Pipeline operators often have to cut a damaged length out of a steel line in the field. The line may have held oil or gas, so flame and electrical equipment are kept away from it. Their own repair crews need a self-crawling pipe cutting machine: two people lift it onto the pipe, and it travels once round while it cuts.

The crews already own hydraulic power packs and a stock of disc cutters, and the machine must use both. They sink the cutter to depth at one spot before travel begins, so the cutter must also run while the machine stands still. If the oil stops, the machine must stay where it is, even on the side of the pipe. A jam must not break the travel drive.

It works outdoors in trenches, in rain, mud and steel chips. The operator pays for repairs, so worn parts must be replaceable in its depot with hand tools and a press, and bearings and seals must be catalogue items.

| Item | Target or limit |
|---|---|
| Yearly volume | 200 |
| Pipes | steel, DN150 to DN4000 |
| Wall in one pass, 160 mm cutter | at least 25 mm |
| Wall in one pass, 220 mm cutter, from DN1000 | at least 50 mm |
| Cutters in stock | 160, 200 and 220 mm, 5 mm wide, bore 32 mm with 8 mm key (DIN 138), up to 3 kg |
| Oil supply | 10 MPa, 35 L/min, ISO 7241-A 1/2 quick couplers, one male and one female |
| Travel at full oil flow | 60 to 100 mm/min |
| Mass | 45 kg at most |
| Size, stowed with hoses off | 700 x 400 x 320 mm at most |
| Factory cost | 3,500 euros at most |

# The design

**What the oil supply allows**

At 10 MPa, a 125 ml orbital motor gives 191 N m, and 35 L/min turns it at about 266 rpm. A 16:28 spur pair brings the cutter to 152 rpm and, at 94% efficiency, 191 x 28/16 x 0.94 = 314 N m. I estimate that a 30 mm deep cut needs 60 N m, and in proportion a 50 mm cut 100 N m. The worst load is a stalled cutter at relief pressure: 314 N m on an 80 mm radius is 3.9 kN.

**Holding on to any pipe**

A clamped ring track would need a ring for every pipe size, up to 4 m across. Two roller chains made up to length suit them all. The machine climbs along them on four wheels, 232 mm apart. Each wheel has a smooth 116 mm disc that runs on the pipe and a 25-tooth sprocket beside it.

The chain is ISO 08B-2. At its slip torque the travel drive pulls about 220 N m / 0.0507 m = 4.3 kN, and chain tension adds about 2 kN, against a breaking load of about 31 kN for one chain.

**One motor, laid lengthwise**

A second motor for travel would allow a separate feed rate, but it adds a motor, a valve and two hoses. The cost limit decides against it, so one motor drives both cutter and travel.

A motor across the machine, on the near face of the gear case, would reach 86.5 + 145 = 231.5 mm from the middle. With the arbor's 206 mm on the other side, that makes 437.5 mm, over the 400 limit. So the motor points rearward between the frames, and a mitre pair (module 4.5, 16:16) turns the drive through a right angle. The mitre pinion has its own 6208 ball bearing, which takes the gear's thrust; an estimated 3 kN of side load stays on the motor's shaft. The flanks of mitres and spurs reach an estimated 1,450 MPa at relief pressure, so they are case-hardened 16MnCr5.

**Sinking the cutter without losing the drive**

A vertical slide would carry the gears away from the driven axle. Instead the whole gear case hangs on the front axle and tilts about it, so the travel gears stay in mesh at every depth. A Tr14 x 3 screw sets the tilt, and a clamp nut on each side locks it in an arc slot.

The screw's axis passes through the rear axle and the nut's trunnion, so the screw is pulled and not bent. If a stall's force acts at the rim farthest from the front axle, the pull is 3,925 x (115 + 80) / 186 = 4.1 kN, or 49 MPa on the 10.3 mm neck.

**A stiff cutter close to the chain**

The cutter must stand outside the chain, 165 mm from the machine's middle. On the case bearing alone, 3,925 N at 86 mm would put 337 N m on the 30 mm bearing seat, which is 127 MPa of rotating bending before any notch effect. A steel quill therefore carries a needle bearing out to 31 mm from the cutter.

An M20 nut at 250 N m clamps the cutter with about 62 kN between keyed collars. At a friction of 0.15 on a 20.2 mm mean radius, two faces hold about 380 N m, above the 314 available.

**Slow travel that also holds**

The spindle turns at 152 rpm and the axle needs about a quarter of one. Two worm stages, 22:1 and 26:1, make 572:1. That gives 0.266 rpm and, with 25 teeth at 12.7 mm pitch, 84 mm/min.

The second worm has a lead angle of 4.66 degrees, so it holds while friction stays above tan 4.66 = 0.08. It is the brake. A dog clutch ahead of it stops travel while the cutter runs. A lever on the lid moves it, and a spring plunger holds the lever at either end.

Overload protection sits ahead of the second worm, so a slip leaves the second worm's hold as it was. A disc spring squeezes the first bronze wheel on its hub with 6.3 kN: 2 x 0.115 x 6,300 N x 0.0145 m = 21 N m. Through 26:1 at about 40% efficiency, that is 220 N m on the axle, or 273 N m if the worm's friction falls to 0.08 and its efficiency rises to 50%. Weight (400 N) and cutting force (about 900 N in a 50 mm cut) at the sprocket's radius need 66 N m. If one chain took all 220 N m, the keyed 20 mm axle end would see about 250 MPa in torsion, before bending, so the axle is 42CrMo4. Its wheel key would bear 22 kN on 19 x 2.5 mm, or 463 MPa, which is much for C45. Key and axle have to be worked out at 273 N m, with bending and notch.

**Case, frames and the mass limit**

The pieces add up to about 40 kg against a specified 37 kg, so I judge choices by the higher figure. The aluminium casting is about 3.3 kg. The same walls in iron would add some 5.5 kg and pass the 45 kg limit.

The case and lid are sand cast in A356. At 200 a year, patterns are cheap, while a die-casting tool or a case milled from solid would strain the cost limit. Sand casting asks for 1 degree of draft on the case and 2 mm of stock on machined faces.

Each side frame is one laser-cut S355 plate, 7.94 mm thick, with its front arm in one piece. Only the holes that locate something are reamed. Shafts, wheels, caps and bars are turned and milled from bar. The worm wheels are bronze, turned with a throat, and their gaps are milled one at a time.

**Chain tension**

Two Tr16 x 4 screws draw a sliding bar with the front idlers through 64 mm. About 13 N m on each screw gives an estimated 4 kN on each idler. The upper idlers stand on flanged stubs bolted to the frames.

**Hoses**

There are no cables. Two banjo fittings carry the male and female couplers, pointing rearward and down on the side away from the cutter.

**Assembly and repair**

The case is filled first: spindle, cross shaft, worm shaft, then front axle. Motor, lid and depth screw follow. The frames slide on from both sides and are tightened on a flat plate, then come wheels, idlers, guard and cutter.

Shim rings under the bearing caps set end play. With the chains and the cutter off, a worn wheel sprocket comes off its disc after three M5 screws, with the wheel still on its axle. Bearings, seals, O-rings, keys, motor and couplers are catalogue items.

**Check against the brief**

- Pipes DN150 to DN4000: missed at the small end. Fully raised, the 160 cutter clears pipes from DN200; on DN150 it still reaches 11 mm into the wall. A longer depth screw and longer arc slots must lift it clear, with the tie rod moved out of the lid's way; the room between case and tension screws, and between guard and chain, has to be worked out.
- 25 mm wall: missed on the smallest pipes. On DN200 the case's underside meets the pipe at a depth of about 23 mm. On DN250 to DN350 it isn't shown: only 1 to 2 mm is left between case and pipe, which the tolerances of casting and pipe can use up. From DN400 up it is met, with about 3 mm left there, and with 30 mm of depth on DN4000, where the spindle is 4.5 mm below the axles and the pipe's crest 54.8 mm below them: 80 + 4.5 - 54.8. For the small pipes the case's floor must be arched upward between front axle and spindle; how far has to be worked out on DN150.
- 50 mm wall from DN1000: met, with about 9 mm left under the case there, and 60 mm on DN4000. For full depth from DN2000 the banjos must first be swung rearward to keep the hoses off the pipe.
- Cutters: met. The arbor is 32 mm with an 8 mm key, and the guard moves out 35 mm for the 220. A 3 kg cutter adds 30 N.
- Oil supply: met, with one coupler of each kind.
- No flame or electrics: met, oil drives everything. Whether sparks or hot chips can light gas left in the line, and how to cool the cut, has to be worked out.
- Travel: met, 84 mm/min. It is tied to cutter speed, so less oil slows both.
- Cutter running at standstill: missed. The clutch stops the travel drive, but then only the second worm holds the machine against its weight and the cutter's force, and vibration can loosen that hold. The brake that follows must be sized for both loads and added for this too.
- Holding without oil: missed. With oiled worms and vibration, friction can fall below the 0.08 that the second worm needs, and there is no other brake. A spring-loaded friction brake must be added on the second worm's shaft: 66 / 26 = 2.5 N m just balances both loads if the worm has no friction, and leaves the drive about 190 of its 220 N m. A stalled cutter needs (3,925 + 400) x 0.0507 / 26 = 8.4 N m, so the brake's torque must be set anew for that, with a margin, which leaves the drive less than 130 of its 220 N m. Little of that shaft is free between its rear bearing and the clutch, so the brake's fit there has to be worked out. Holding is then to be tested, with oiled worms and vibration.
- Jam protection: to be tested. The slip torque depends on friction and must be set on the bench, once the wheel key and the axle have been worked out for it.
- Mass: met without chains, 37 kg specified and about 40 kg by the sum of the pieces; to be weighed with oil and brake. At about 1.35 kg/m, two chains for DN4000 add 2 x 12.8 x 1.35 = 35 kg, so the buyer must be asked whether the limit counts them.
- Stowed size: met, 611 x 358 x 286 mm with the case at 25 degrees, or about 670 mm long with the tension screws drawn right out. Fully raised, the motor stands about 340 mm high. The higher lift, some 7 degrees more, makes that about 360 mm; its depth screw, some 23 mm longer, brings the stowed height to about 300 mm.
- Depot repair: met for sprockets, bushes, bearings and seals, missed for the first worm wheel and the depth nut. These two are held by a nut and a head set in strong thread locker, which needs heat; medium, which hand tools undo, must replace it. The jam test must then show that the nut stays tight, and a trial of sinking the cutter, which turns the head in its loosening sense, that the head does.
- Rain, mud and chips: to be tested. Rear wheels and idlers run on unsealed bushes.
- Volume: no special tooling beyond foundry patterns, but the machining hours for 200 a year aren't worked out yet.
- Cost: not costed, so the 3,500 euros are open until quotes are in. The single motor, sand castings and flat laser-cut frames serve it.

One more trade-off: the discs are larger than the sprockets' pitch circle, so they creep on the pipe. I estimate that this costs the axle under 7 N m.

To the buyer: the model that follows doesn't yet have the brake, the higher lift, the arched floor or the medium thread locker. All four hold up its release.

design.py (build123d, millimetres) builds the pieces and their assembly, and ends with product, the parts list, where each made piece names the folder of its shop programs. Its other words: bodies: what moves as one, the first standing still; joins: how the copies of a body hold; joints: a tree, each at 0 in the pose drawn; stops: copies that meet at the end of a range; loops: pins that close a linkage; couples: gears, screws, belts and cables; followers: pushed along until they touch; rolls: how it runs on the floor; springs: their two ends; order: each copy with the way it comes from, and how far; show: about six seconds of the product at work; along: threaded on before the wire is fixed; pushed: stays until it is moved on; digs: goes into the ground; yearly: how many are made in a year; spec: the ratings, loads, sizes and flows of such a product; drives: what moves each axis; tools: tool points with their payload. Part 1 of 4:

FILE: design.py
"""Self-crawling hydraulic pipe milling cutter.

x runs from the tension screws to the motor, the blade is on +y. The gear case hangs on the front axle;
its own axes are u (along the lid, to the motor), y and w (square to the lid), with the origin on that axle.
"""
import functools
import math

from build123d import *


# ---------------------------------------------------------------- general
EDGE = 0.5  # chamfer on turned edges
PITCH = {4: 0.7, 5: 0.8, 6: 1, 8: 1.25, 10: 1.5, 12: 1.75, 20: 2.5}  # ISO metric coarse
TAP_DRILL = {4: 3.3, 5: 4.2, 6: 5, 8: 6.8, 10: 8.5, 12: 10.2}
CLEARANCE = {5: 5.5, 6: 6.6, 8: 9, 10: 11}
COUNTERBORE = {5: 9.5, 6: 11}
KEYS = {5: (5, 3, 2.3), 6: (6, 3.5, 2.8), 8: (7, 4, 3.3)}  # DIN 6885 width: height, depth in the shaft, depth in the hub
RING_CORD, RING_GROOVE, RING_DEPTH = 2, 2.65, 1.5  # O-rings and their grooves
PLATED_PLAY, SPIGOT_PLAY = 0.06, 0.1  # come off a zinc-plated shaft, and off the spigot of a cap or wheel
RELIEF_W = 2.5  # where a thread meets a shoulder
PRESSURE_ANGLE = 20
DOG_SCREW, DOG_SCREW_L, DOG_POINT = 6, 10, (4, 3)  # ISO 4028
CENTRE_D = 4
CENTRE_DEPTH = CENTRE_D / 2 / math.tan(math.radians(30))

# ---------------------------------------------------------------- carriage
AXLE_Z = 58
WHEELBASE = 232
PLATE = 7.94
FRAME_IN = 95
FRAME_OUT = FRAME_IN + PLATE
REAR_AT = (WHEELBASE, AXLE_Z)
TIE_AT = (41, 240)
STUB_AT = (128, 230)
BAR_AT = (-204, 32)
ARM_ANGLE = 9.5
ARM_SLOT_W, ARM_SLOT_FROM, ARM_SLOT_TO = 16.3, 40, 147  # measured along the arm from the fixed bar
ARC_R, ARC_W, ARC_FROM, ARC_TO = 164, 12.6, 29, 70  # depth slot, about the front axle
TIE_HOLE, PIVOT_HOLE, STUB_HOLE, REAR_HOLE = 12.4, 31, 15, 16
STUB_PCD, STUB_TURN, STUB_SCREWS, STUB_SCREW = 32, 33, 4, 6

# Outlines: (x, z, corner radius, rise of the arc to the next corner).
FRAME_TOP = [(296, 26, 30), (159, 211, 40), (146, 250, 19), (27, 252, 14), (-30, 88, 20), (-231, 50, 23), (-226, 3, 23)]
SIDE_FRAME = [*FRAME_TOP, (14, 18, 25, 50), (218, 26, 12)]
BLADE_FRAME = [*FRAME_TOP, (14, 18, 25, 7), (78, 68, 6), (55, 116, 40), (74, 161, 25), (106, 161, 25, 8), (147, 71, 6, 7), (218, 26, 12)]  # behind the blade
REAR_SLIT = [(122, 197, 3), (151, 192, 6), (194, 141, 8), (194, 127, 3, 5), (152, 176, 25)]
SIDE_WINDOWS = [
    [(27, 201, 5, 2), (79, 172, 4), (57, 140, 4, -2), (8, 151, 4)],
    [(2, 140, 5, 1), (40, 141, 14), (49, 131, 8), (20, 91, 5), (-13, 97, 5)],
    [(92, 164, 4, 3), (129, 122, 4), (90, 97, 4, -2), (68, 132, 4)],
    [(62, 124, 4, 3), (79, 86, 4), (45, 72, 5), (32, 86, 5)],
    [(58, 237, 2), (101, 237, 3), (101, 213, 3)],
    [(123, 97, 6), (166, 132, 10), (224, 101, 10), (206, 70, 8, -3)],
    REAR_SLIT,
]
BLADE_WINDOWS = [
    [(21, 200, 5, 1), (63, 189, 5), (47, 141, 6), (5, 157, 5)],
    [(1, 143, 4), (35, 134, 4), (35, 92, 5), (-13, 100, 5)],
    [(54, 239, 2), (104, 240, 8), (102, 214, 6)],
    [(158, 88, 5), (158, 126, 5), (168, 131, 8), (224, 101, 10), (206, 70, 8, -1)],
    REAR_SLIT,
]

NUT_THREAD, NUT_HEIGHT, NUT_FLATS, NUT_FLANGE = 12, 12, 18, 26  # DIN 6923 M12
THREAD_FROM = FRAME_OUT - 3  # the threads of tie rod and fixed bar end inside the frames
TIE_D, TIE_COLLAR_D, TIE_COLLAR, TIE_CONE, TIE_END = 13, 21, 3, 5, 116
REAR_AXLE_D = 20
END_SCREW, END_SCREW_DEPTH = 8, 16
WASHER_D, WASHER_T, WASHER_RECESS = 31, 3, 34
SPRING_WASHER = (8.1, 14.8, 2)  # DIN 127 B

# Sprockets for ISO 606 08B-2 chain, 31 wide and 11.8 high. The two chains are made up to suit each pipe. Each comes from the pipe under the front wheel,
# goes up behind that wheel and forward over it, round the front idler from below, back over the top idler, down in front of the rear wheel and under
# it to the pipe. So the front idler tightens it as it is drawn forward, and it passes the guard ring by 21 and its tail by 13 at the least
CHAIN_PITCH, ROLLER_D, ROLLER_SEAT_R = 12.7, 8.51, 4.3
ROW_W, ROW_PITCH, TOOTH_TIP_W, TOOTH_TAPER = 7, 13.92, 3.5, 5
CHAIN_OUT = 142  # the chain clears the clamp nuts by 1
CHAIN_IN = CHAIN_OUT - ROW_PITCH - ROW_W
WHEEL_TEETH, WHEEL_TIP_D, WHEEL_DRUM_D = 25, 107, 87
IDLER_TEETH, IDLER_TIP_D, IDLER_DRUM_D = 15, 66, 47
DISC_D, DISC_IN, DISC_OUT = 2 * AXLE_Z, 106, 113
HUB_D, HUB_OUT = 39, 138
HUB_SEAT = HUB_OUT - WASHER_T
DISH_D, DISH_FLOOR = 76, 121
DISH_PCD, DISH_SCREWS, DISH_SINK = 57, 3, 5
FRONT_BORE, REAR_BORE = 20, 22
THRUST_D, THRUST_OUT = 38, DISC_IN - 0.15  # flanges of the bronze bushes
PIVOT_END_PLAY, PIVOT_PLAY = 0.5, 0.1  # room for a plate 0.3 over size, and for the bush closing as it is pressed in
PIN_D, PIN_END = 15.96, CHAIN_OUT - WASHER_T  # idler pins
IDLER_BUSH = (16, 22, 16)
STUB_FLANGE_D, STUB_FLANGE_OUT = 46, CHAIN_IN - 0.3
IDLER_SPACER_D = 30

# ---------------------------------------------------------------- tensioner
SCREW_Y = 66
SLIDER_AT = ARM_SLOT_FROM
SHANK_D, SHANK_FLATS = 22, 16  # the sliding bar's ends, through the slots and up to the idlers
BAR_D, BAR_END, BAR_NECK_D = 24, 120, 30
BALL_D, BALL_HALF, BALL_FLAT = 42, 15, 16
SLIDER_IN, SLIDER_BOSS_D, SLIDER_BOSS, SLIDER_CONE, SLIDER_FLAT, SLIDER_HOLE = FRAME_IN - 0.3, 40, (52, 82), 9, 14, 16.5
TENSION_D, TENSION_PITCH = 16, 4  # Tr 16 x 4
TENSION_HEAD_AT, TENSION_FLATS, TENSION_HEAD, TENSION_LAND = -67, 27, 16, 2
TENSION_SHANK, TENSION_RELIEF, TENSION_LENGTH = 15, 5, 167
TENSION_NUT_D, TENSION_NUT_L, NUT_CLEARANCE = 22, 26, 17
COLLAR_D, COLLAR_T = 40, 4.5
STOP_D, STOP_L, STOP_THREAD, STOP_PIN, STOP_PIN_AT = 26, 14, 10, 3, 8
STOP_POCKET_D = 26.5  # the stop rings sink into the sliding bar, so the screws stay short of the nose cap

# ---------------------------------------------------------------- gear case (u, y, w)
TILT = 25
CASE_NEAR, CASE_FAR, CASE_TOP, CASE_CORNER = -85, 70, 99, 20
CASE_PROFILE = [(-50, 130, 0), (-50, -46, 52), (167, -50, 46), (150, 130, 0)]
WALL, DRAFT, PARTING, STOCK = 6, 1, -52, 2
BLEND, NOSE_BLEND = 3, 5
RIM_UNDER, OPENING = 81, (-33, 134, -70, 55)
BOSS_FACE = 86.5
SPINDLE_AT, CROSS_AT, STUD_AT, PLUG_AT, PIVOT_AT = (115, -2), (115, 53), (140, 85.4), (110, 56), (187, 70)
AXLE_BOSS_R, SPINDLE_BOSS_R, QUILL_BOSS_R, CROSS_BOSS_R, STUD_BOSS_R, PLUG_BOSS_R, PIVOT_BOSS_R = 42, 46, 44, 38, 13, 17, 17
INNER_BOSS_R, INNER_BOSS_FACE, GEAR_ROOM_R, FEED_ROOM_R, MITRE_ROOM_R = 35, 66, 39, 26.5, 39.5
SMALL_BORE, LARGE_BORE, AXLE_BORE = 47, 55, 46.98  # H7, H7 and M7
WORM_Y, WORM_W = PARTING, 48
NOSE_FACE, NOSE_R, NOSE_BORE, NOSE_INNER_R, NOSE_INNER = -54, 32, 40, 27, -37
BRIDGE, BRIDGE_SEAT, BRIDGE_HOLE, BRIDGE_MOUTH = (36, 58), 52, 32, 44  # carries the worm shaft's rear bearing
BRIDGE_RIB = [(BRIDGE[0], 85, 0), (BRIDGE[0], 32, 0), (15, 25, 0), (28, 13, 0), (BRIDGE[1], 25, 0), (BRIDGE[1], 85, 0)]  # takes the worm's thrust to rim and axle boss
BULKHEAD = [(72, -48, 0), (72, -10, 20), (97, 30, 20), (97, 53, 0), (133, 53, 0), (133, 26, 0), (159, 26, 0), (159, -30, 0), (140, -48, 0)]
BULKHEAD_Y, BULKHEAD_T, BULKHEAD_HOLE_R, POST_R, POST = -7, 12, 18.5, 18, (-18, 3.9)  # the hole nests the spindle's spacer
POST_BORE, POST_FLOOR, POST_HOLE = 25.97, -16, 22  # R6 for a drawn cup in light alloy
MOTOR_Y, MOTOR_FACE = -10, 190
BLOCK_NEAR, BLOCK_FAR, BLOCK_UNDER, BLOCK_EDGE = -58, 38, 5, 5
MOTOR_THROAT, THROAT_BORE, THROAT_MOUTH, THROAT_ROOM = 72, 76, 60, (134.5, 145, 156)  # cast, and bored to pass the mitre pinion
MOTOR_PILOT, MOTOR_PILOT_DEPTH, MOTOR_PCD, MOTOR_SCREW = 80, 6, 100, 10  # square flange of BMP orbital motors
MOTOR_RING_SEAT = MOTOR_PILOT + 2 * RING_GROOVE
PIVOT_FACE, PIVOT_D, PIVOT_GROOVE = 52, 20, (16, 4.15)  # the lug that carries the depth nut's trunnion
STUD_END, STUD_L, STUD_SPACER_D = 115, 45, 26
PLUG_THREAD, PLUG_PITCH, PLUG_D, PLUG_T, PLUG_L, PLUG_FLATS, PLUG_HEAD = 20, 1.5, 30, 3, 9, 13, 4.5  # it passes a frame window with the case raised
PLUG_RING_SEAT = PLUG_THREAD + 1

CAP_T, CAP_SPIGOT, CAP_RECESS_D, CAP_RECESS, CAP_SCREW, CAP_SINK = 7.5, 6.5, 40, 11, 5, 5.2
CAP_PCD, AXLE_CAP_D, BLIND_CAP_D, CAP_ANGLES, CROSS_CAP_ANGLES = 58, 70, 74, (45, 135, 225, 315), (90, 210, 330)
CROSS_CAP_FLAT, CROSS_CAP_NOTCH_R = 25.5, 13.5
QUILL_FLANGE_D, QUILL_PCD, QUILL_ANGLES, QUILL_FLAT, QUILL_D, QUILL_BORE, QUILL_END = 84, 71, (30, 150, 210, 270, 330), 29.2, 58, 48, 152
QUILL_PLAY, QUILL_SEAT = 0.02, 46.98  # h6 on its spigot and N6 for the needle cup, both ground
NOSE_CAP_D, NOSE_CAP_T, NOSE_PCD, NOSE_RECESS_D, NOSE_RECESS, NOSE_PLUG = 65, 9, 52, 34, 3, 8
SHIM_T, SMALL_SHIM, LARGE_SHIM, NOSE_SHIM, MOTOR_SHIM = 0.5, (37, 47), (45, 55), (28, 40), (70, 80)  # DIN 988, picked to set each shaft's end play
BEARING_OUT = BOSS_FACE - CAP_SPIGOT - SHIM_T
AXLE_SEAL, SPINDLE_SEAL, SEAL_DEPTH = (25, 40, 7), (40, 52, 7), 7.5

# Taper roller bearings: bore, outside, width, inner ring, outer ring, roller, rollers, raceway angle, roller angle, apex, apex to roller.
T30203 = (17, 40, 13.25, 12, 11, 5.4, 14, 13.134, 11.054, -66.056, 74.325)
T32005 = (25, 47, 15, 15, 11.5, 5.2, 19, 15.996, 13.995, -65.17, 74.429)
T32006 = (30, 55, 17, 17, 13, 5.9, 19, 15.996, 14.064, -76.837, 87.448)
# Ball bearings: bore, outside, width, inner ring. Drawn cups: bore, outside, length, needle, needles.
B6005, B6208 = (25, 47, 12, 32), (40, 80, 18, 52.6)
HK2016, HK4020 = (20, 26, 16, 2, 26), (40, 47, 20, 2.5, 41)
SEAT = 0.012  # m5 on the shaft seats of bearings

# ---------------------------------------------------------------- lid and clutch lever
GASKET_T, GASKET_FITTED = 1, 0.8
LID_UNDER, LID_TOP, LID_FRONT, LID_REAR, LID_EDGE, LID_DRAFT, LID_ROOF = CASE_TOP + GASKET_FITTED, 112, -49.5, 152, 3, 2, 104
LID_Y = (CASE_NEAR + CASE_FAR) / 2
LID_SCREWS = [(-36, LID_Y + 65), (-40, LID_Y), (-36, LID_Y - 65), (52, LID_Y + 69.5), (52, LID_Y - 69.5), (140, LID_Y + 65), (141, LID_Y),
              (142, -59)]  # the last keeps clear of the clamp stud
LID_SCREW, LID_SINK = 6, 6.5
WET_SCREW, WET_SEAL = LID_SCREWS[6], (6.2, 10, 1)  # its hole opens into the oil room, so it has a copper ring
LEVER_AT, LEVER_L, LEVER_SWING, LEVER_W = (78, -33), 77, 9.7, 116
LID_BOSS_D, LID_BOSS_UNDER, PAD_W, PAD_TOP, PEG_D, PEG_TOP, PEG_ANGLE = 28, 82.2, 17, 114.5, 8, 121, 21
DETENT_D, DETENT_DEPTH = 6.2, 5.5
LEVER_HUB_D, LEVER_HUB, LEVER_ARM_W, LEVER_ARM, LEVER_BOSS_D, LEVER_BOSS = 23, 14, (16, 12), 11, 22, 18
CLUTCH_SHAFT_D, CROSS_PIN, GRIP_SCREW = 12, 4, 5
LEAD_IN_L, LEAD_IN_ANGLE, LEAD_IN_R = 2.5, 18, 0.5  # ISO 3601-2, for the O-ring on the lever's shaft
CRANK_L, CRANK_T, CRANK_HUB_D, CRANK_END_D, CRANK_PIN = 19, 12, 22, 16, (8, 20)
CRANK_PIN_SEAT = CRANK_PIN[0] - 0.03
CRANK_W = LID_BOSS_UNDER - 0.2 - CRANK_T
BARREL_FIT, BARREL_D, BARREL_TOP, BARREL_BORE, BARREL_ROOF, SPRING_BORE = 14, 17, 36, 11, 32, 9.5
PLUNGER_D, PLUNGER_TIP, PLUNGER_COLLAR, PLUNGER_TOP, PLUNGER_LIFT = 6, 5.5, 8, 52, 6
KNOB_D, KNOB_NECK_D, KNOB_RIM, KNOB_TOP, KNOB_PIN, KNOB_PIN_AT = 21, 16.5, 5, 56, 2.5, 46
SPRING_D, SPRING_WIRE, SPRING_FREE, SPRING_COILS = 9, 0.9, 32, 10
LABEL_T, LABEL_PIN, LABEL_PIN_DEPTH = 0.46, 2, 4.5
NAMEPLATE_AT, NAMEPLATE, NAMEPLATE_PINS = (78.5, 21), (103, 65), (97, 59)
DIAL_R, DIAL_W, DIAL_ANGLE, DIAL_PIN_ANGLE = 98, 11, 8.5, 8

# ---------------------------------------------------------------- drive train
# A 30 deep cut takes about 60 N m at the blade. At the relief valve's 191 N m on the motor, mitres and spurs bear about 1450 MPa on their flanks.
MITRE_M, MITRE_TEETH, MITRE_BACKLASH, MITRE_BORE, MITRE_RIM_D = 4.5, 16, 0.2, 25, 75
MITRE_CONE = MITRE_M * MITRE_TEETH / math.sqrt(2)
MITRE_FRONT, MITRE_BACK = 24, 42  # from the apex; the face is 17 wide
MITRE_NOSE_D, MITRE_NOSE, MITRE_SHOULDER_D = 36, 16, 50  # the gear's hub runs on toward the apex; the pinion's shoulder stops its bearing
SPUR_M, PINION_TEETH, GEAR_TEETH, SPUR_ANGLE, SPUR_SHIFT, SPUR_BACKLASH = 2.5, 16, 28, 25, 0.1, 0.15
PINION_FACE, GEAR_FACE, GEAR_NOSE_D = (MOTOR_Y + MITRE_BACK, 63), (33, 62), 40
FEED_M, FEED_TEETH, CRAWL_M, CRAWL_TEETH, WORM_BACKLASH = 2, 22, 2.5, 26, 0.2
FEED_LEAD, CRAWL_LEAD = 2.05, 4.66  # lead angles; both worms lock themselves
FEED_WORM_FACE, FEED_WORM_HALF, FEED_WORM_HUB_D = 19, 12.5, 40
CRAWL_WORM_FACE, CRAWL_FACE, CRAWL_HUB_D, CRAWL_HUB_END = 36, 20, 44, -23
WORM_NECK_D, WORM_SHOULDER_D, WORM_SHOULDER = 20, 23, 5
CLUTCH_D, CLUTCH_BORE, CLUTCH_BODY, CLUTCH_GROOVE_D, CLUTCH_GROOVE_W = 38, 16, (70, 95), 26, 8.3
DOGS, DOG_H, DOG_PLAY, DOG_GAP, DOG_BORE = 3, 4.5, 0.1, 0.5, 17
DOG_ANGLE, DOG_DRAFT, DOG_CHAMFER = 55, 4, 0.8  # the gaps are 10 degrees wider than the dogs, and the draft frees them under load
CLUTCH_GROOVE_AT = LEVER_AT[0] + CRANK_L * math.sin(math.radians(LEVER_SWING))
FEED_FACE, FEED_JOURNAL_D = 16, 14
FEED_HUB = CLUTCH_BODY[1] + DOG_GAP + DOG_H
FEED_BACK = SPINDLE_AT[0] + FEED_FACE / 2
# The feed wheel is squeezed on its hub by a disc spring, and slips at 21 N m: that is 220 N m on the axle, ahead of the crawl worm, which still holds.
SLIP_D, SLIP_PITCH, SLIP_FLATS, SLIP_WASHER_D, SLIP_WASHER_T = 20, 1, 18, 40, 3.04
SLIP_SPRING, SLIP_SPRING_FITTED = (20.4, 40, 2.25), 2.5  # DIN 2093 A 40, 3.15 high when free: 6.3 kN
SLIP_NUT, SLIP_NUT_SLOT = (32, 6), (4, 2)  # KM4
SLIP_NUT_AT = FEED_BACK + SLIP_WASHER_T + SLIP_SPRING_FITTED
SLIP_END = 135
CLIP_GROOVE_D, CLIP_GROOVE_W, CLIP_T, CLIP_AT = 13.4, 1.1, 1, SLIP_END + 0.15  # DIN 471, 14 x 1
SPACER_D = 33.5
THRUST_BORE, THRUST_WASHER_D, THRUST_T, THRUST_SPIGOT = 20.5, 35, 2, 3
AXLE_D, AXLE_SHOULDER_D = 25, 30
SPINDLE_D = 40
ARBOR_D, ARBOR_THREAD, ARBOR_FROM, ARBOR_END = 32, 20, 153, 206  # milling arbor 32 to DIN 138
ARBOR_KEYSEAT, ARBOR_KEYWAY = 5, 2.8  # DIN 138: 27 across the arbor, 34.8 across the cutter's bore
ARBOR_COLLAR_D, ARBOR_COLLAR = 48, 10
ARBOR_NUT, ARBOR_WASHER = (30, 18), (20.2, ARBOR_COLLAR_D, 8)
# Keys: width, length, middle along the shaft. The gears and the clutch have two each, opposite one another.
WORM_KEY, GEAR_KEY, ARBOR_KEY = (5, 20, WORM_Y), (8, 28, 47.5), (8, 22, 165, ARBOR_KEYSEAT)
MITRE_KEY, MOTOR_KEY, CLUTCH_KEY = (8, 25, 19), (8, 32, 160), (5, 20, 80)
CRAWL_KEY, WHEEL_KEY = (8, 40, -45), (6, 25, 120)
KEY_PAIR = (0, 180)

# ---------------------------------------------------------------- blade and guard
BLADE_D, BLADE_TEETH, BLADE_KERF, BLADE_T, BLADE_RIM_T, BLADE_CORE_D, BLADE_GULLET, BLADE_TIP = 160, 36, 5, 4.5, 3.8, 126, 9, (6, 3)
BLADE_AT = ARBOR_FROM + ARBOR_COLLAR
GUARD_R, GUARD_T, GUARD_W, GUARD_FROM, GUARD_TO = 87, 1.52, 32, 42, 134
GUARD_PLATE_T, GUARD_PLATE_FROM, GUARD_PLATE_TO, GUARD_PLATE_UNDER = 3.04, 50, 112, 19
GUARD_RING_D, GUARD_RING_L, GUARD_RING_PLAY, GUARD_DIMPLE = 74, 14, 0.1, (4.2, 2)  # two dog points enter the quill and fix the ring both ways
GUARD_SCREW, GUARD_SCREW_AT, GUARD_MARGIN = 6, (24, 62), 8
GUARD_TRAVEL = 35  # the hood is set out in two slots: 8 for the 175 cutter, 23 for the 200 blade, all the way for the 220
GUARD_IN = QUILL_END - GUARD_PLATE_T
GUARD_DIMPLE_AT = GUARD_IN - GUARD_RING_L / 2
ARROW_FROM, ARROW_TO, ARROW_W, ARROW_RIVET, RIVET_HOLE = 70, 111, 13, 3, 3.1
RIVET_ANGLES = (3, ARROW_TO - ARROW_FROM - 3)

# ---------------------------------------------------------------- depth screw
DEPTH_Y = 63
DEPTH_D, DEPTH_PITCH, DEPTH_SHANK_D = 14, 3, 17  # Tr 14 x 3
DEPTH_THREAD, DEPTH_RELIEF, DEPTH_SPIGOT, DEPTH_COLLAR = (71, 235), 5, (10, 11), (22, 4)
DEPTH_FLATS, DEPTH_HEAD, DEPTH_FLANGE = 19, 21, (24, 2.5)
# The screw's axis passes through the rear axle and the nut's trunnion, so the blade's force only pulls on it.
FOOT_R, FOOT_L, FOOT_W, FOOT_TOP = 15, 44, 28, 16
FOOT_COVER_T, FOOT_SCREW, FOOT_SCREW_AT, FOOT_TAP = 10, 6, 16.5, 11.5
NUT_HALF, NUT_COLLAR = 13, (21, 23)

# ---------------------------------------------------------------- orbital motor, 125 ml, and its couplers (from the flange face)
MOTOR_FLANGE, MOTOR_FLANGE_T, MOTOR_NECK_D, MOTOR_D = 92, 14, 69, 90
MOTOR_CONE, MOTOR_SEAMS, MOTOR_L = (66, 78), (105, 128), 140
MOTOR_BOLTS, MOTOR_BOLT_PCD, MOTOR_BOLT_FLATS, MOTOR_BOLT_H = 7, 70, 13, 5
MOTOR_SHAFT_D, MOTOR_SHAFT_L, MOTOR_SHOULDER_D = 25, 50, 30
PORT_FACE, PORT_PAD, PORT_PAD_H, PORTS, PORT_RISE = 44, (16, 98), 46, (37, 78), 6
G12, G12_PITCH, OIL_WAY = 20.96, 1.814, 11  # G 1/2
BANJO_D, BANJO_W, BANJO_NECK, BANJO_FLATS, BANJO_HEAD, BANJO_SEAL = 30, 24, 41, 27, 10, (21.5, 28.5, 2.5)
BANJO_STUB, BANJO_WAIST = 15, 18
COUPLER_ANGLES = (34, 37)  # the socket passes behind the rear axle at full depth; the hose's socket lies 39 beside it
SLEEVE_D, SLEEVE_END, SLEEVE_KNURL, SLEEVE_RIBS, SLEEVE_NOTCH = 34, 79, 7, 30, (5, 53)


# ================================================================ geometry that follows from the sizes
def polar(r, angle, centre=(0, 0)):
    return (centre[0] + r * math.cos(math.radians(angle)), centre[1] + r * math.sin(math.radians(angle)))


def worm_sizes(module, teeth, lead, centres):
    """Pitch diameter and axial pitch of the worm that meshes with that wheel."""
    axial = module / math.cos(math.radians(lead))
    return 2 * centres - axial * teeth, math.pi * axial


FEED_WORM_D, FEED_WORM_PITCH = worm_sizes(FEED_M, FEED_TEETH, FEED_LEAD, WORM_W - SPINDLE_AT[1])
CRAWL_WORM_D, CRAWL_WORM_PITCH = worm_sizes(CRAWL_M, CRAWL_TEETH, CRAWL_LEAD, WORM_W)
SPINDLE_TURN = 180 / GEAR_TEETH
MOTOR_TURN = 180 / MITRE_TEETH
PINION_END = MOTOR_FACE - MOTOR_PILOT_DEPTH - SHIM_T
PINION_BEARING = PINION_END - B6208[2]
PIVOT_MIDDLE = (BLOCK_FAR + PIVOT_FACE) / 2
NUT_AT = polar(math.hypot(*PIVOT_AT), TILT + math.degrees(math.atan2(PIVOT_AT[1], PIVOT_AT[0])), (0, AXLE_Z))
NUT_HEIGHT_ON_SCREW = math.dist(NUT_AT, REAR_AT)
DEPTH_LEAN = math.degrees(math.atan2(NUT_AT[0] - WHEELBASE, NUT_AT[1] - AXLE_Z))
MOTOR_SCREWS = [polar(MOTOR_PCD / 2, a, (MOTOR_Y, CROSS_AT[1])) for a in CAP_ANGLES]
NAMEPLATE_HOLES = [(NAMEPLATE_AT[0] + i * NAMEPLATE_PINS[0] / 2, NAMEPLATE_AT[1] + k * NAMEPLATE_PINS[1] / 2) for i in (-1, 1) for k in (-1, 1)]
DIAL_HOLES = [polar(DIAL_R, 180 + s * DIAL_PIN_ANGLE, LEVER_AT) for s in (-1, 1)]
DETENTS = [polar(LEVER_L, 180 + s * LEVER_SWING, LEVER_AT) for s in (-1, 1)]
LEAD_IN_MOUTH = CLUTCH_SHAFT_D + 2 * LEAD_IN_L * math.tan(math.radians(LEAD_IN_ANGLE))
DISH_HOLES = [polar(DISH_PCD / 2, 360 * (k + 0.5) / DISH_SCREWS) for k in range(DISH_SCREWS)]
STUB_HOLES = [polar(STUB_PCD / 2, STUB_TURN + 360 * k / STUB_SCREWS, STUB_AT) for k in range(STUB_SCREWS)]
UP = (Align.CENTER, Align.CENTER, Align.MIN)
DOWN = (Align.CENTER, Align.CENTER, Align.MAX)
FLIP = Rot(180, 0, 0)
SIDES = (-1, 1)
GUARD_HOLES = [(side * GUARD_SCREW_AT[0], GUARD_SCREW_AT[1]) for side in SIDES]
FOOT_HOLES = [(side * FOOT_SCREW_AT, 0) for side in SIDES]


# ================================================================ sketches and cutters that many pieces share
def stepped(start, *steps, bore=False, ends=(EDGE, EDGE)):
    """(radius, z) points of a turned contour. A step is (diameter, z at its end), with a third size for the chamfer of its free edge at the next step."""
    way, points, z = -1 if bore else 1, [], start
    for k, (d, to, *_) in enumerate(steps):
        r, sides = d / 2, []
        for other, end in ((k - 1, ends[0]), (k + 1, ends[1])):
            if 0 <= other < len(steps):
                rise = way * (d - steps[other][0]) / 2
                sides.append(max(0, min((*steps[min(k, other)][2:], EDGE)[0], rise)))
            else:
                sides.append(end)
        points += [(r - way * sides[0], z), (r, z + sides[0]), (r, to - sides[1]), (r - way * sides[1], to)]
        z = to
    return [p for k, p in enumerate(points) if not k or math.dist(p, points[k - 1]) > 1e-6]


def mirrored(half):
    return [(r, -z) for r, z in reversed(half) if z > 0] + [p for p in half if p[1] > 0]


def section(outside, inside=None):
    """The half section of a turned piece, between its two contours."""
    inside = inside or [(0, outside[0][1]), (0, outside[-1][1])]
    points = [*outside, *reversed(inside)]
    with BuildSketch(Plane.XZ) as sketch:
        Polygon(*[p for k, p in enumerate(points) if math.dist(p, points[k - 1]) > 1e-6], align=None)
    return sketch.sketch


def outline(corners):
    """A face inside straight and arched edges with rounded corners."""
    with BuildLine() as line:
        for a, b in zip(corners, [*corners[1:], corners[0]]):
            SagittaArc(a[:2], b[:2], a[3]) if len(a) > 3 else Line(a[:2], b[:2])
    face = Face(line.wire())
    for x, y, r, *_ in corners:
        if r:
            face = face.fillet_2d(r, [face.vertices().sort_by_distance((x, y, 0))[0]])
    return face if face.normal_at().Z > 0 else -face


def relief_d(d):
    return d - 1.5 * PITCH[d]


def tap_drill_depth(d, depth):
    return depth + 2.5 * PITCH[d]


@functools.cache
def tapped(d, depth):
    """A blind tapped hole from z = 0 downward."""
    with BuildPart() as hole:
        Cylinder(d / 2, depth, align=DOWN)
        Cylinder(TAP_DRILL[d] / 2, tap_drill_depth(d, depth), align=DOWN)
    return hole.part


def both_ends(end):
    return Pos(0, 0, end), Pos(0, 0, -end) * FLIP


def bore_cutter(d, depth, lead_in=1):
    """A bore from z = 0 downward."""
    with BuildPart() as bore:
        revolve(section([(d / 2, -depth), (d / 2, -lead_in), (d / 2 + lead_in, 0)]), Axis.Z)
    return bore.part


def centre_hole():
    """A 60 degree centre from z = 0 downward."""
    with BuildPart() as hole:
        Cone(0, CENTRE_D / 2, CENTRE_DEPTH, align=DOWN)
    return hole.part


def keyseat_floor(d, key):
    """A fourth size of the key is its seat's depth, where that isn't DIN 6885's."""
    return d / 2 - (*key[3:], KEYS[key[0]][1])[0]


def keyseat(d, key, side=1):
    """The closed keyway of a shaft along z, on its +x side."""
    width, length, middle, *_ = key
    with BuildPart() as seat:
        with BuildSketch(Plane((keyseat_floor(d, key), 0, side * middle), (0, 0, 1), (1, 0, 0))):
            SlotOverall(length, width)
        extrude(amount=width)
    return seat.part


def keyway_to(d, width, depth=None):
    return d / 2 + (depth or KEYS[width][2])


def keyway(d, width, depth=None):
    """The broached keyway of a hub along z, on its +x side."""
    return Solid.make_box(keyway_to(d, width, depth), width, 600, Plane((0, -width / 2, -300)))


def paired(cutter):
    return [Rot(0, 0, turn) * cutter for turn in KEY_PAIR]


def ring_groove(d, middle):
    with BuildPart() as groove:
        with Locations((0, 0, middle)):
            Cylinder(d / 2 + 1, RING_GROOVE)
            Cylinder(d / 2 - RING_DEPTH, RING_GROOVE, mode=Mode.SUBTRACT)
    return groove.part


def helical_groove(crest, root, pitch, root_w, angle, start, end, through, left=False):
    """The groove of a worm, screw or nut from start to end; it passes +x at z = through."""
    top = crest / 2 + math.copysign(0.3, crest - root)
    top_w = root_w + 2 * abs(top - root / 2) * math.tan(math.radians(angle / 2))
    form = [(root / 2, -root_w / 2), (top, -top_w / 2), (top, top_w / 2), (root / 2, root_w / 2)]
    rails = [Edge.make_helix(pitch, pitch / 2, r, (0, 0, z), lefthand=left) for r, z in form]
    walls = [Face.make_surface_from_curves(a, b) for a, b in zip(rails, [*rails[1:], rails[0]])]
    lid = Face(Wire.make_polygon([(r, 0, z) for r, z in form]))
    first, last = math.floor((start - top_w / 2 - through) / pitch), math.ceil((end + top_w / 2 - through) / pitch)
    halves = [Pos(0, 0, through + k * pitch / 2) * Rot(0, 0, 180 * (k % 2)) for k in range(2 * first, 2 * last + 1)]
    return Solid(Shell([half * wall for half in halves[:-1] for wall in walls] + [halves[0] * lid, halves[-1] * lid]))


def thread_chamfer(form):
    return abs(form[0] - form[1]) / 2 + 0.1


def threaded(form):
    """A length of worm or screw, chamfered to the root at both ends."""
    with BuildPart() as screw:
        revolve(section(stepped(form[5], (form[0], form[6]), ends=(thread_chamfer(form),) * 2)), Axis.Z)
        add(helical_groove(*form), mode=Mode.SUBTRACT, clean=False)
    return screw.part


def trapezoid(d, pitch, start, end, through, nut=False):
    """An ISO 2904 thread, as helical_groove takes it."""
    root_w = round(pitch / 2 - (pitch / 2 + 0.5) * math.tan(math.radians(15)) + 0.1, 2)
    return (*((d - pitch, d + 0.5) if nut else (d, d - pitch - 0.5)), pitch, root_w, 30, start, end, through)


def nut_bore(form):
    """A nut's bore, chamfered to the root at both ends."""
    return stepped(form[5], (form[0], form[6]), bore=True, ends=(thread_chamfer(form),) * 2)


def screwed_in(screw, z):
    """How far a nut at z is turned on its screw."""
    pitch, through = screw[2], screw[7]
    return 360 * ((z - through) / pitch - 0.5) % 360


def involute(angle):
    return math.tan(angle) - angle


def base_r(module, teeth, pressure, helix=0):
    lean = math.cos(math.radians(helix))
    return module * teeth / 2 / lean * math.cos(math.atan(math.tan(math.radians(pressure)) / lean))


def half_tooth(r, module, teeth, shift, backlash, pressure, helix=0):
    """Half the angle of an involute tooth at that radius; under the base circle its flank is radial."""
    pitch_r, base = module * teeth / 2 / math.cos(math.radians(helix)), base_r(module, teeth, pressure, helix)
    at_pitch = (math.pi / 2 + 2 * shift * math.tan(math.radians(pressure))) / teeth - backlash / 2 / pitch_r
    return math.degrees(at_pitch + involute(math.acos(base / pitch_r)) - involute(math.acos(min(1, base / r))))


def gear_tip_d(module, teeth, shift=0, helix=0):
    return module * (teeth / math.cos(math.radians(helix)) + 2 + 2 * shift)


def spur_rim(teeth, shift, start, end):
    """The hobbed rim of a spur gear, with a tooth on +x."""
    tip = gear_tip_d(SPUR_M, teeth, shift) / 2
    root = tip - 2.25 * SPUR_M
    low = max(base_r(SPUR_M, teeth, SPUR_ANGLE), root)

    def half(r):
        return half_tooth(r, SPUR_M, teeth, shift, SPUR_BACKLASH, SPUR_ANGLE)

    radii = [low + (tip - low) * (k / 5) ** 1.5 for k in range(6)]
    with BuildLine() as line:
        for at in (360 * k / teeth for k in range(teeth)):
            for side in (-1, 1):
                Spline(*[polar(r, at + side * half(r)) for r in radii])
                if root < low:
                    Line(polar(root, at + side * half(low)), polar(low, at + side * half(low)))
            ThreePointArc(polar(tip, at - half(tip)), polar(tip, at), polar(tip, at + half(tip)))
            ThreePointArc(polar(root, at + half(low)), polar(root, at + 180 / teeth), polar(root, at + 360 / teeth - half(low)))
    return Solid.extrude(Pos(0, 0, start) * Face(line.wire()), (0, 0, end - start))


def throat(wheel_):
    """A worm wheel's turned rim, as (radius, z): its edge, where the throat begins, the throat's floor and its centre. The wheel is (module, teeth, lead, worm, face, middle)."""
    module, teeth, lead, worm_d, face, middle = wheel_
    floor, hollow, rise = gear_tip_d(module, teeth, 0, lead) / 2, worm_d / 2 - module, 0.4 * module
    return (floor + rise, middle + face / 2), (floor + rise, middle + math.sqrt(hollow**2 - (hollow - rise) ** 2)), (floor, middle), (floor + hollow, middle)


def worm_gap(wheel_, along, points=7):
    """A worm wheel's gap, that far from its middle, where the worm's curve lifts it as a profile shift does: the angle of its centre line, and its flank as (radius, half angle) from the root up."""
    module, teeth, lead, worm_d, _, _ = wheel_
    edge, _, floor, _ = throat(wheel_)
    reach = worm_d / 2 + 1.25 * module
    rise = reach - math.sqrt(reach**2 - along**2)
    root = floor[0] - 2.25 * module + rise
    radii = [root + (edge[0] + 0.15 - root) * k / (points - 1) for k in range(points)]
    twist = math.degrees(2 * along * math.sin(math.radians(lead)) / module / teeth)
    return twist, [(r, 180 / teeth - half_tooth(r, module, teeth, rise / module, WORM_BACKLASH, PRESSURE_ANGLE, lead)) for r in radii]


def worm_wheel(wheel_):
    """The throated rim of a worm wheel, with a tooth on +x."""
    _, teeth, _, _, face, middle = wheel_
    edge, lip, floor, _ = throat(wheel_)
    with BuildPart() as gap:
        for along in ((face / 2 + 0.2) * k / 3 for k in range(-3, 4)):
            twist, flank = worm_gap(wheel_, along)
            with BuildSketch(Plane.XY.offset(middle + along).rotated((0, 0, twist))):
                with BuildLine():
                    left, right = (Spline(*[polar(r, side * half) for r, half in flank]) for side in SIDES)
                    ThreePointArc(left @ 0, (flank[0][0], 0), right @ 0)
                    ThreePointArc(left @ 1, (flank[-1][0], 0), right @ 1)
                make_face()
        loft()
    with BuildPart() as rim:
        with BuildSketch(Plane.XZ):
            with BuildLine():
                other_edge, other_lip = ((r, 2 * middle - z) for r, z in (edge, lip))
                Polyline(lip, edge, (0, edge[1]), (0, other_edge[1]), other_edge, other_lip)
                ThreePointArc(other_lip, floor, lip)
            make_face()
        revolve(axis=Axis.Z)
        with PolarLocations(0, teeth, 180 / teeth):
            add(gap.part, mode=Mode.SUBTRACT)
    return rim.part


def tooth_flank_r(teeth):
    return round(0.12 * ROLLER_D * (teeth + 2))


def sprocket_gap(teeth, tip_d):
    """Half a tooth gap on +x: its root, the end of the roller's seat, the flank's end past the tip circle, and the flank's centre."""
    roller = (CHAIN_PITCH / 2 / math.sin(math.pi / teeth), 0)
    seat_angle = 180 - (140 - 90 / teeth) / 2
    seat, centre = polar(ROLLER_SEAT_R, seat_angle, roller), polar(ROLLER_SEAT_R + tooth_flank_r(teeth), seat_angle, roller)
    reach, tip = math.hypot(*centre), tip_d / 2 + 0.3
    end = polar(tip, math.degrees(math.atan2(centre[1], centre[0]) - math.acos((reach**2 + tip**2 - tooth_flank_r(teeth)**2) / (2 * reach * tip))))
    return (roller[0] - ROLLER_SEAT_R, 0), seat, end, centre


def sprocket_gaps(teeth, tip_d):
    root, seat, end, _ = sprocket_gap(teeth, tip_d)
    with BuildSketch() as gap:
        with BuildLine():
            ThreePointArc(seat, root, (seat[0], -seat[1]))
            RadiusArc(seat, end, -tooth_flank_r(teeth))
            RadiusArc((seat[0], -seat[1]), (end[0], -end[1]), tooth_flank_r(teeth))
            Polyline(end, (tip_d / 2 + 2, 0), (end[0], -end[1]))
        make_face()
    with BuildSketch(Plane.XY.offset(CHAIN_IN - 1)) as gaps:
        with PolarLocations(0, teeth):
            add(gap.sketch)
    return gaps.sketch


def tooth_row(tip_d, drum_d, start):
    slope, tip = (ROW_W - TOOTH_TIP_W) / 2, tip_d / 2
    return [(drum_d / 2, start), (tip - TOOTH_TAPER, start), (tip, start + slope), (tip, start + ROW_W - slope), (tip - TOOTH_TAPER, start + ROW_W), (drum_d / 2, start + ROW_W)]


def tooth_rows(tip_d, drum_d):
    return [*tooth_row(tip_d, drum_d, CHAIN_IN), *tooth_row(tip_d, drum_d, CHAIN_OUT - ROW_W)[:-1]]


def hexagon(flats, z, turn=0):
    with BuildSketch(Plane.XY.offset(z)) as sketch:
        RegularPolygon(flats / 2, 6, major_radius=False, rotation=turn)
    return sketch.sketch


def ring(bore, outside, length, edge=EDGE):
    return section(stepped(0, (outside, length), ends=(edge, edge)), stepped(0, (bore, length), bore=True, ends=(edge, edge)))


# ================================================================ carriage
def frame_blank(corners, windows):
    """The laser-cut blank of a side frame, in (x, z)."""
    with BuildSketch() as blank:
        add(outline(corners))
        for window in windows:
            add(outline(window), mode=Mode.SUBTRACT)
        with BuildLine(mode=Mode.PRIVATE) as arc:
            CenterArc((0, AXLE_Z), ARC_R, ARC_FROM, ARC_TO - ARC_FROM)
        SlotArc(arc.wire(), ARC_W, mode=Mode.SUBTRACT)
        with Locations(polar((ARM_SLOT_FROM + ARM_SLOT_TO) / 2, ARM_ANGLE, BAR_AT)):
            SlotCenterToCenter(ARM_SLOT_TO - ARM_SLOT_FROM, ARM_SLOT_W, ARM_ANGLE, mode=Mode.SUBTRACT)
        with BuildSketch(mode=Mode.PRIVATE) as shank:
            Circle(SHANK_D / 2)
            Rectangle(2 * SHANK_D, ARM_SLOT_W, rotation=ARM_ANGLE, mode=Mode.INTERSECT)
        with Locations(polar(ARM_SLOT_FROM, ARM_ANGLE, BAR_AT)):
            add(shank.sketch, mode=Mode.SUBTRACT)
        with Locations(TIE_AT, BAR_AT):
            Circle(TIE_HOLE / 2, mode=Mode.SUBTRACT)
    return blank.sketch


def frame(corners, windows):
    with BuildPart() as plate:
        extrude(frame_blank(corners, windows), PLATE)
        for at, d in (((0, AXLE_Z), PIVOT_HOLE), (REAR_AT, REAR_HOLE), (STUB_AT, STUB_HOLE), *((at, STUB_SCREW) for at in STUB_HOLES)):
            with Locations(at):
                Hole(d / 2)
    return plate.part


def make_side_frame():
    return frame(SIDE_FRAME, SIDE_WINDOWS)


def make_blade_frame():
    return frame(BLADE_FRAME, BLADE_WINDOWS)


TIE_ROD_END = stepped(FRAME_IN - TIE_COLLAR, (TIE_COLLAR_D, FRAME_IN), (NUT_THREAD, TIE_END), ends=(0, 1.2))
TIE_ROD = mirrored([(TIE_D / 2, FRAME_IN - TIE_COLLAR - TIE_CONE), *TIE_ROD_END])


def make_tie_rod():
    with BuildPart() as rod:
        revolve(section(TIE_ROD), Axis.Z)
        with Locations(*both_ends(TIE_END)):
            add(centre_hole(), mode=Mode.SUBTRACT)
    return rod.part


REAR_AXLE_END = HUB_SEAT - 0.3
REAR_AXLE = mirrored(stepped(0, (REAR_AXLE_D - PLATED_PLAY, FRAME_IN), (REAR_HOLE - PLATED_PLAY, REAR_AXLE_END), ends=(0, EDGE)))


def make_rear_axle():
    with BuildPart() as axle:
        revolve(section(REAR_AXLE), Axis.Z)
        with Locations(*both_ends(REAR_AXLE_END)):
            add(tapped(END_SCREW, END_SCREW_DEPTH), mode=Mode.SUBTRACT)
    return axle.part


WHEEL_SLEEVE = (stepped(FRAME_OUT, (THRUST_D, THRUST_OUT), (REAR_BORE - 0.06, HUB_SEAT + 0.15)), stepped(FRAME_OUT, (REAR_HOLE, HUB_SEAT + 0.15), bore=True))


def make_wheel_sleeve():  # the rear wheel runs on it; the end screw clamps it and the frame to the axle
    with BuildPart() as sleeve:
        revolve(section(*WHEEL_SLEEVE), Axis.Z)
    return sleeve.part


PIVOT_BUSH = (stepped(FRAME_IN, (PIVOT_HOLE + 0.08, FRAME_OUT), (THRUST_D, DISC_IN - PIVOT_END_PLAY)), stepped(FRAME_IN, (AXLE_D + PIVOT_PLAY, DISC_IN - PIVOT_END_PLAY), bore=True))


def make_pivot_bush():
    with BuildPart() as bush:
        revolve(section(*PIVOT_BUSH), Axis.Z)
    return bush.part


def wheel_contours(bore):
    return (stepped(DISC_IN, (DISC_D, DISC_OUT, 0.8), (HUB_D - 1.5 * SPIGOT_PLAY, HUB_OUT), ends=(0.8, EDGE)), stepped(DISC_IN, (bore, HUB_SEAT), (WASHER_RECESS, HUB_OUT), bore=True, ends=(0.8, EDGE)))


def wheel(bore):
    with BuildPart() as disc:
        revolve(section(*wheel_contours(bore)), Axis.Z)
        with Locations(*DISH_HOLES):
            Hole(CAP_SCREW / 2)
    return disc.part


def make_front_wheel():
    with BuildPart() as disc:
        add(wheel(FRONT_BORE))
        add(keyway(FRONT_BORE, WHEEL_KEY[0]), mode=Mode.SUBTRACT)
    return disc.part


def make_rear_wheel():
    return wheel(REAR_BORE)


WHEEL_SPROCKET = ([(WHEEL_DRUM_D / 2 - EDGE, DISC_OUT), (WHEEL_DRUM_D / 2, DISC_OUT + EDGE), *tooth_rows(WHEEL_TIP_D, WHEEL_DRUM_D)],
                  stepped(DISC_OUT, (HUB_D, DISH_FLOOR), (DISH_D, CHAIN_OUT), bore=True, ends=(0.8, EDGE)))


def make_wheel_sprocket():
    with BuildPart() as sprocket:
        revolve(section(*WHEEL_SPROCKET), Axis.Z)
        extrude(sprocket_gaps(WHEEL_TEETH, WHEEL_TIP_D), CHAIN_OUT - CHAIN_IN + 2, mode=Mode.SUBTRACT)
        with Locations((0, 0, DISH_FLOOR)), Locations(*DISH_HOLES):
            CounterBoreHole(CLEARANCE[CAP_SCREW] / 2, COUNTERBORE[CAP_SCREW] / 2, DISH_SINK)
    return sprocket.part


IDLER = (tooth_rows(IDLER_TIP_D, IDLER_DRUM_D)[1:], stepped(CHAIN_IN, (IDLER_BUSH[1], PIN_END - 0.2), (WASHER_RECESS, CHAIN_OUT), bore=True))


def make_idler():
    with BuildPart() as idler:
        revolve(section(*IDLER), Axis.Z)
        extrude(sprocket_gaps(IDLER_TEETH, IDLER_TIP_D), CHAIN_OUT - CHAIN_IN + 2, mode=Mode.SUBTRACT)
    return idler.part


IDLER_STUB = stepped(FRAME_IN, (STUB_HOLE - PLATED_PLAY, FRAME_OUT), (STUB_FLANGE_D, STUB_FLANGE_OUT, 1.5), (PIN_D, PIN_END))
STUB_SINK = STUB_FLANGE_OUT - FRAME_IN - 16  # the screws end flush with the frame


def make_idler_stub():
    with BuildPart() as stub:
        revolve(section(IDLER_STUB), Axis.Z)
        with Locations((0, 0, STUB_FLANGE_OUT)), PolarLocations(STUB_PCD / 2, STUB_SCREWS):
            CounterBoreHole(CLEARANCE[STUB_SCREW] / 2, COUNTERBORE[STUB_SCREW] / 2, STUB_SINK)
        with Locations((0, 0, PIN_END)):
            add(tapped(END_SCREW, END_SCREW_DEPTH), mode=Mode.SUBTRACT)
    return stub.part


IDLER_SPACER = (SHANK_D + 0.2, IDLER_SPACER_D, STUB_FLANGE_OUT - FRAME_OUT - 0.2)


def make_idler_spacer():
    with BuildPart() as spacer:
        revolve(ring(*IDLER_SPACER), Axis.Z)
    return spacer.part


END_WASHER = (8.5, WASHER_D, WASHER_T)


def make_end_washer():
    with BuildPart() as washer:
        revolve(ring(*END_WASHER), Axis.Z)
    return washer.part


# ================================================================ tensioner
FIXED_BAR_END = stepped(SCREW_Y + BALL_HALF, (BAR_NECK_D, FRAME_IN), (NUT_THREAD, BAR_END), ends=(0, 1.2))
FIXED_BAR_WAIST = [(BAR_D / 2, 0), (BAR_D / 2, SCREW_Y - BALL_HALF - (BAR_NECK_D - BAR_D) / 2), (BAR_NECK_D / 2, SCREW_Y - BALL_HALF)]


def boss_flats(flat):
    """What is milled off the front and the back of a bar's bosses."""
    with BuildPart() as off:
        with GridLocations(2 * (flat + 10), 0, 2, 1):
            Box(20, BALL_D + 2, 2 * FRAME_IN)
    return off.part


def make_fixed_bar():
    with BuildPart() as bar:
        with BuildSketch(Plane.XZ):
            with BuildLine():
                Polyline(*FIXED_BAR_END, (0, BAR_END), (0, 0), *FIXED_BAR_WAIST)
                ThreePointArc(FIXED_BAR_WAIST[-1], (BALL_D / 2, SCREW_Y), FIXED_BAR_END[0])
            make_face()
            mirror(about=Plane.XZ)
        revolve(axis=Axis.Z)
        add(boss_flats(BALL_FLAT), mode=Mode.SUBTRACT)
        with Locations(*both_ends(BAR_END)):
            add(centre_hole(), mode=Mode.SUBTRACT)
        with Locations(Plane.YZ), GridLocations(0, 2 * SCREW_Y, 1, 2):
            Hole(NUT_CLEARANCE / 2)
        with Locations(*[Pos(-BALL_FLAT, 0, side * SCREW_Y) * Rot(0, -90, 0) for side in SIDES]):
            add(bore_cutter(TENSION_NUT_D, TENSION_NUT_L, EDGE), mode=Mode.SUBTRACT)
    return bar.part


TENSION_NUT_THREAD = trapezoid(TENSION_D, TENSION_PITCH, 0, TENSION_NUT_L, 0, nut=True)
TENSION_NUT = (stepped(0, (TENSION_NUT_D + 0.06, TENSION_NUT_L), ends=(0.3, 0.6)), nut_bore(TENSION_NUT_THREAD))


def make_tension_nut():
    with BuildPart() as nut:
        revolve(section(*TENSION_NUT), Axis.Z)
        add(helical_groove(*TENSION_NUT_THREAD), mode=Mode.SUBTRACT)
    return nut.part


SHANK_END = STUB_FLANGE_OUT - 0.3

SLIDING_BAR_HALF = [(BAR_D / 2, SLIDER_BOSS[0] - SLIDER_CONE), (SLIDER_BOSS_D / 2, SLIDER_BOSS[0]), (SLIDER_BOSS_D / 2, SLIDER_BOSS[1]),
                    *stepped(SLIDER_BOSS[1] + SLIDER_CONE, (2 * SLIDER_FLAT - 0.5, SLIDER_IN), (SHANK_D - PLATED_PLAY, SHANK_END), (PIN_D, PIN_END), ends=(0, EDGE))]


def make_sliding_bar():
    with BuildPart() as bar:
        revolve(section(mirrored(SLIDING_BAR_HALF)), Axis.Z)
        add(boss_flats(SLIDER_FLAT), mode=Mode.SUBTRACT)
        with Locations(Plane.YZ), GridLocations(0, 2 * SCREW_Y, 1, 2):
            Hole(SLIDER_HOLE / 2)
        with Locations(Plane.YZ.offset(SLIDER_FLAT)), GridLocations(0, 2 * SCREW_Y, 1, 2):
            Cylinder(STOP_POCKET_D / 2, STOP_L, align=DOWN, mode=Mode.SUBTRACT)
        with Locations(*both_ends(SLIDER_IN)), GridLocations(0, SHANK_FLATS + SHANK_D, 1, 2):
            Box(SHANK_D, SHANK_D, PIN_END - SLIDER_IN, align=UP, mode=Mode.SUBTRACT)
        with Locations(*both_ends(PIN_END)):
            add(tapped(END_SCREW, END_SCREW_DEPTH), mode=Mode.SUBTRACT)
    return bar.part


TENSION_THREAD = trapezoid(TENSION_D, TENSION_PITCH, TENSION_SHANK + TENSION_RELIEF, TENSION_LENGTH, TENSION_LENGTH)
TENSION_CORNERS = TENSION_FLATS / math.cos(math.radians(30))
TENSION_TOP = -TENSION_LAND - TENSION_HEAD
TENSION_HEAD_END = [(TENSION_FLATS / 2 - 0.5, TENSION_TOP), (TENSION_CORNERS / 2 + 0.1, TENSION_TOP + 1.6), (TENSION_CORNERS / 2 + 0.1, -TENSION_LAND),
                    *stepped(-TENSION_LAND, (TENSION_FLATS - 0.5, 0), (TENSION_D + 0.05, COLLAR_T + 1), (TENSION_D, TENSION_SHANK), (TENSION_THREAD[1] - 0.2, TENSION_THREAD[5]), ends=(0, 0))]
TENSION_TIP = stepped(TENSION_LENGTH, (relief_d(STOP_THREAD), TENSION_LENGTH + RELIEF_W, 0), (STOP_THREAD, TENSION_LENGTH + STOP_L - 0.5), ends=(0, 1))


def make_tension_screw():
    with BuildPart() as screw:
        revolve(section(TENSION_HEAD_END), Axis.Z)
        with BuildSketch(Plane.XY.offset(-TENSION_LAND)):
            Circle(TENSION_FLATS)
            RegularPolygon(TENSION_FLATS / 2, 6, major_radius=False, mode=Mode.SUBTRACT)
        extrude(amount=-TENSION_HEAD, mode=Mode.SUBTRACT)
        revolve(section(TENSION_TIP), Axis.Z)
        with Locations(Plane.XZ), Locations((0, TENSION_LENGTH + STOP_PIN_AT)):
            Hole(STOP_PIN / 2)
        add(threaded(TENSION_THREAD))
    return screw.part


SCREW_COLLAR = (TENSION_D, COLLAR_D, COLLAR_T, 0.8)


def make_screw_collar():
    with BuildPart() as collar:
        revolve(ring(*SCREW_COLLAR), Axis.Z)
    return collar.part


STOP_RING = (stepped(0, (STOP_D, STOP_L), ends=(1.2, 1.2)), stepped(0, (STOP_THREAD, STOP_L), bore=True, ends=(0, 0)))


def make_stop_ring():  # screwed on and pinned; it draws the sliding bar forward
    with BuildPart() as stop:
        revolve(section(*STOP_RING), Axis.Z)
        with Locations(Plane.XZ), Locations((0, STOP_PIN_AT)):
            Hole(STOP_PIN / 2)
    return stop.part


# ================================================================ gear case
def side_plane(y):
    """(u, w) at that y, facing the near side."""
    return Plane.XZ.offset(-y)


def end_plane(u):
    """(y, w) at that u, facing the motor."""
    return Plane.YZ.offset(u)


def drafted(face, near, far, edge=0):
    """A face in (u, w) drawn from the parting to both sides, with draft and rounded ends."""
    with BuildPart() as body:
        extrude(side_plane(PARTING) * face, PARTING - near, (0, -1, 0), taper=DRAFT)
        extrude(side_plane(PARTING) * -face, far - PARTING, (0, 1, 0), taper=DRAFT)
        if edge:
            ends = body.faces().sort_by(Axis.Y)
            fillet(ends[0].edges() + ends[-1].edges(), edge)
    return body.part


def panel(u0, u1, w0, w1):
    return outline([(u0, w0, 0), (u1, w0, 0), (u1, w1, 0), (u0, w1, 0)])


def boss(at, r, face, root):
    """A round boss along y, with draft from its face to its root."""
    way = math.copysign(1, face - root)
    return Solid.make_cone(r + abs(face - root) * math.tan(math.radians(DRAFT)), r, abs(face - root), Plane((at[0], root, at[1]), (0, 0, -1), (0, way, 0)))


def barrel(r, u0, u1, y=WORM_Y, w=WORM_W):
    return Solid.make_cylinder(r, u1 - u0, Plane((u0, y, w), (0, 0, -1), (1, 0, 0)))


def turned(contour):
    with BuildPart() as body:
        revolve(section(contour), Axis.Z)
    return body.part


def blended(body, *features):
    """The body with each (feature, radius) added and filleted at its root."""
    for feature, radius in features:
        joined = body + feature
        body = joined.fillet(radius, new_edges(body, feature, combined=joined))
    return body


def nose():
    root = CASE_PROFILE[0][0] + CASE_CORNER
    with BuildPart() as body:
        with BuildSketch(Plane.XY.offset(WORM_W)):
            Polygon((NOSE_FACE - STOCK - 1, WORM_Y), (NOSE_FACE - STOCK, WORM_Y + NOSE_R), (root, WORM_Y + NOSE_R), (root, WORM_Y), align=None)
        revolve(axis=Axis((0, WORM_Y, WORM_W), (1, 0, 0)))
    return body.part


@functools.cache
def case_outside():
    """The casting's outside, with stock on the faces that are machined."""
    raw = BOSS_FACE + STOCK
    body = drafted(outline(CASE_PROFILE), CASE_NEAR, CASE_FAR, CASE_CORNER)
    block = drafted(panel(CROSS_AT[0], MOTOR_FACE + 2 * STOCK, BLOCK_UNDER, CASE_TOP + 20), BLOCK_NEAR, BLOCK_FAR, BLOCK_EDGE)
    bosses = [*[boss(at, r, raw, CASE_FAR - CASE_CORNER) for at, r in (((0, 0), AXLE_BOSS_R), (CROSS_AT, CROSS_BOSS_R))],
              *[boss(at, r, -raw, CASE_NEAR + CASE_CORNER) for at, r in (((0, 0), AXLE_BOSS_R), (SPINDLE_AT, SPINDLE_BOSS_R), (STUD_AT, STUD_BOSS_R))]]
    with BuildPart() as case:
        add(blended(body, (nose(), NOSE_BLEND), *[(feature, BLEND) for feature in (block, *bosses)]))
        add([boss(at, r, raw, CASE_FAR - CASE_CORNER) for at, r in ((SPINDLE_AT, QUILL_BOSS_R), (STUD_AT, STUD_BOSS_R))])
        add(boss(PLUG_AT, PLUG_BOSS_R, -raw, CASE_NEAR + WALL))
        add(boss(PIVOT_AT, PIVOT_BOSS_R, PIVOT_FACE + STOCK, BLOCK_FAR - BLOCK_EDGE - 1))
        with BuildSketch(side_plane(PIVOT_FACE - STOCK)):
            with Locations((PIVOT_AT[0] - PIVOT_BOSS_R - 2, PIVOT_AT[1])):
                SlotCenterToCenter(2 * PIVOT_BOSS_R + 4, 2 * PIVOT_BOSS_R - 4)
        extrude(amount=PIVOT_FACE - BLOCK_FAR, taper=-DRAFT)
        add(drafted(panel(-100, 250, -100, CASE_TOP + 2 * STOCK), -100, 100), mode=Mode.INTERSECT)
    return case.part
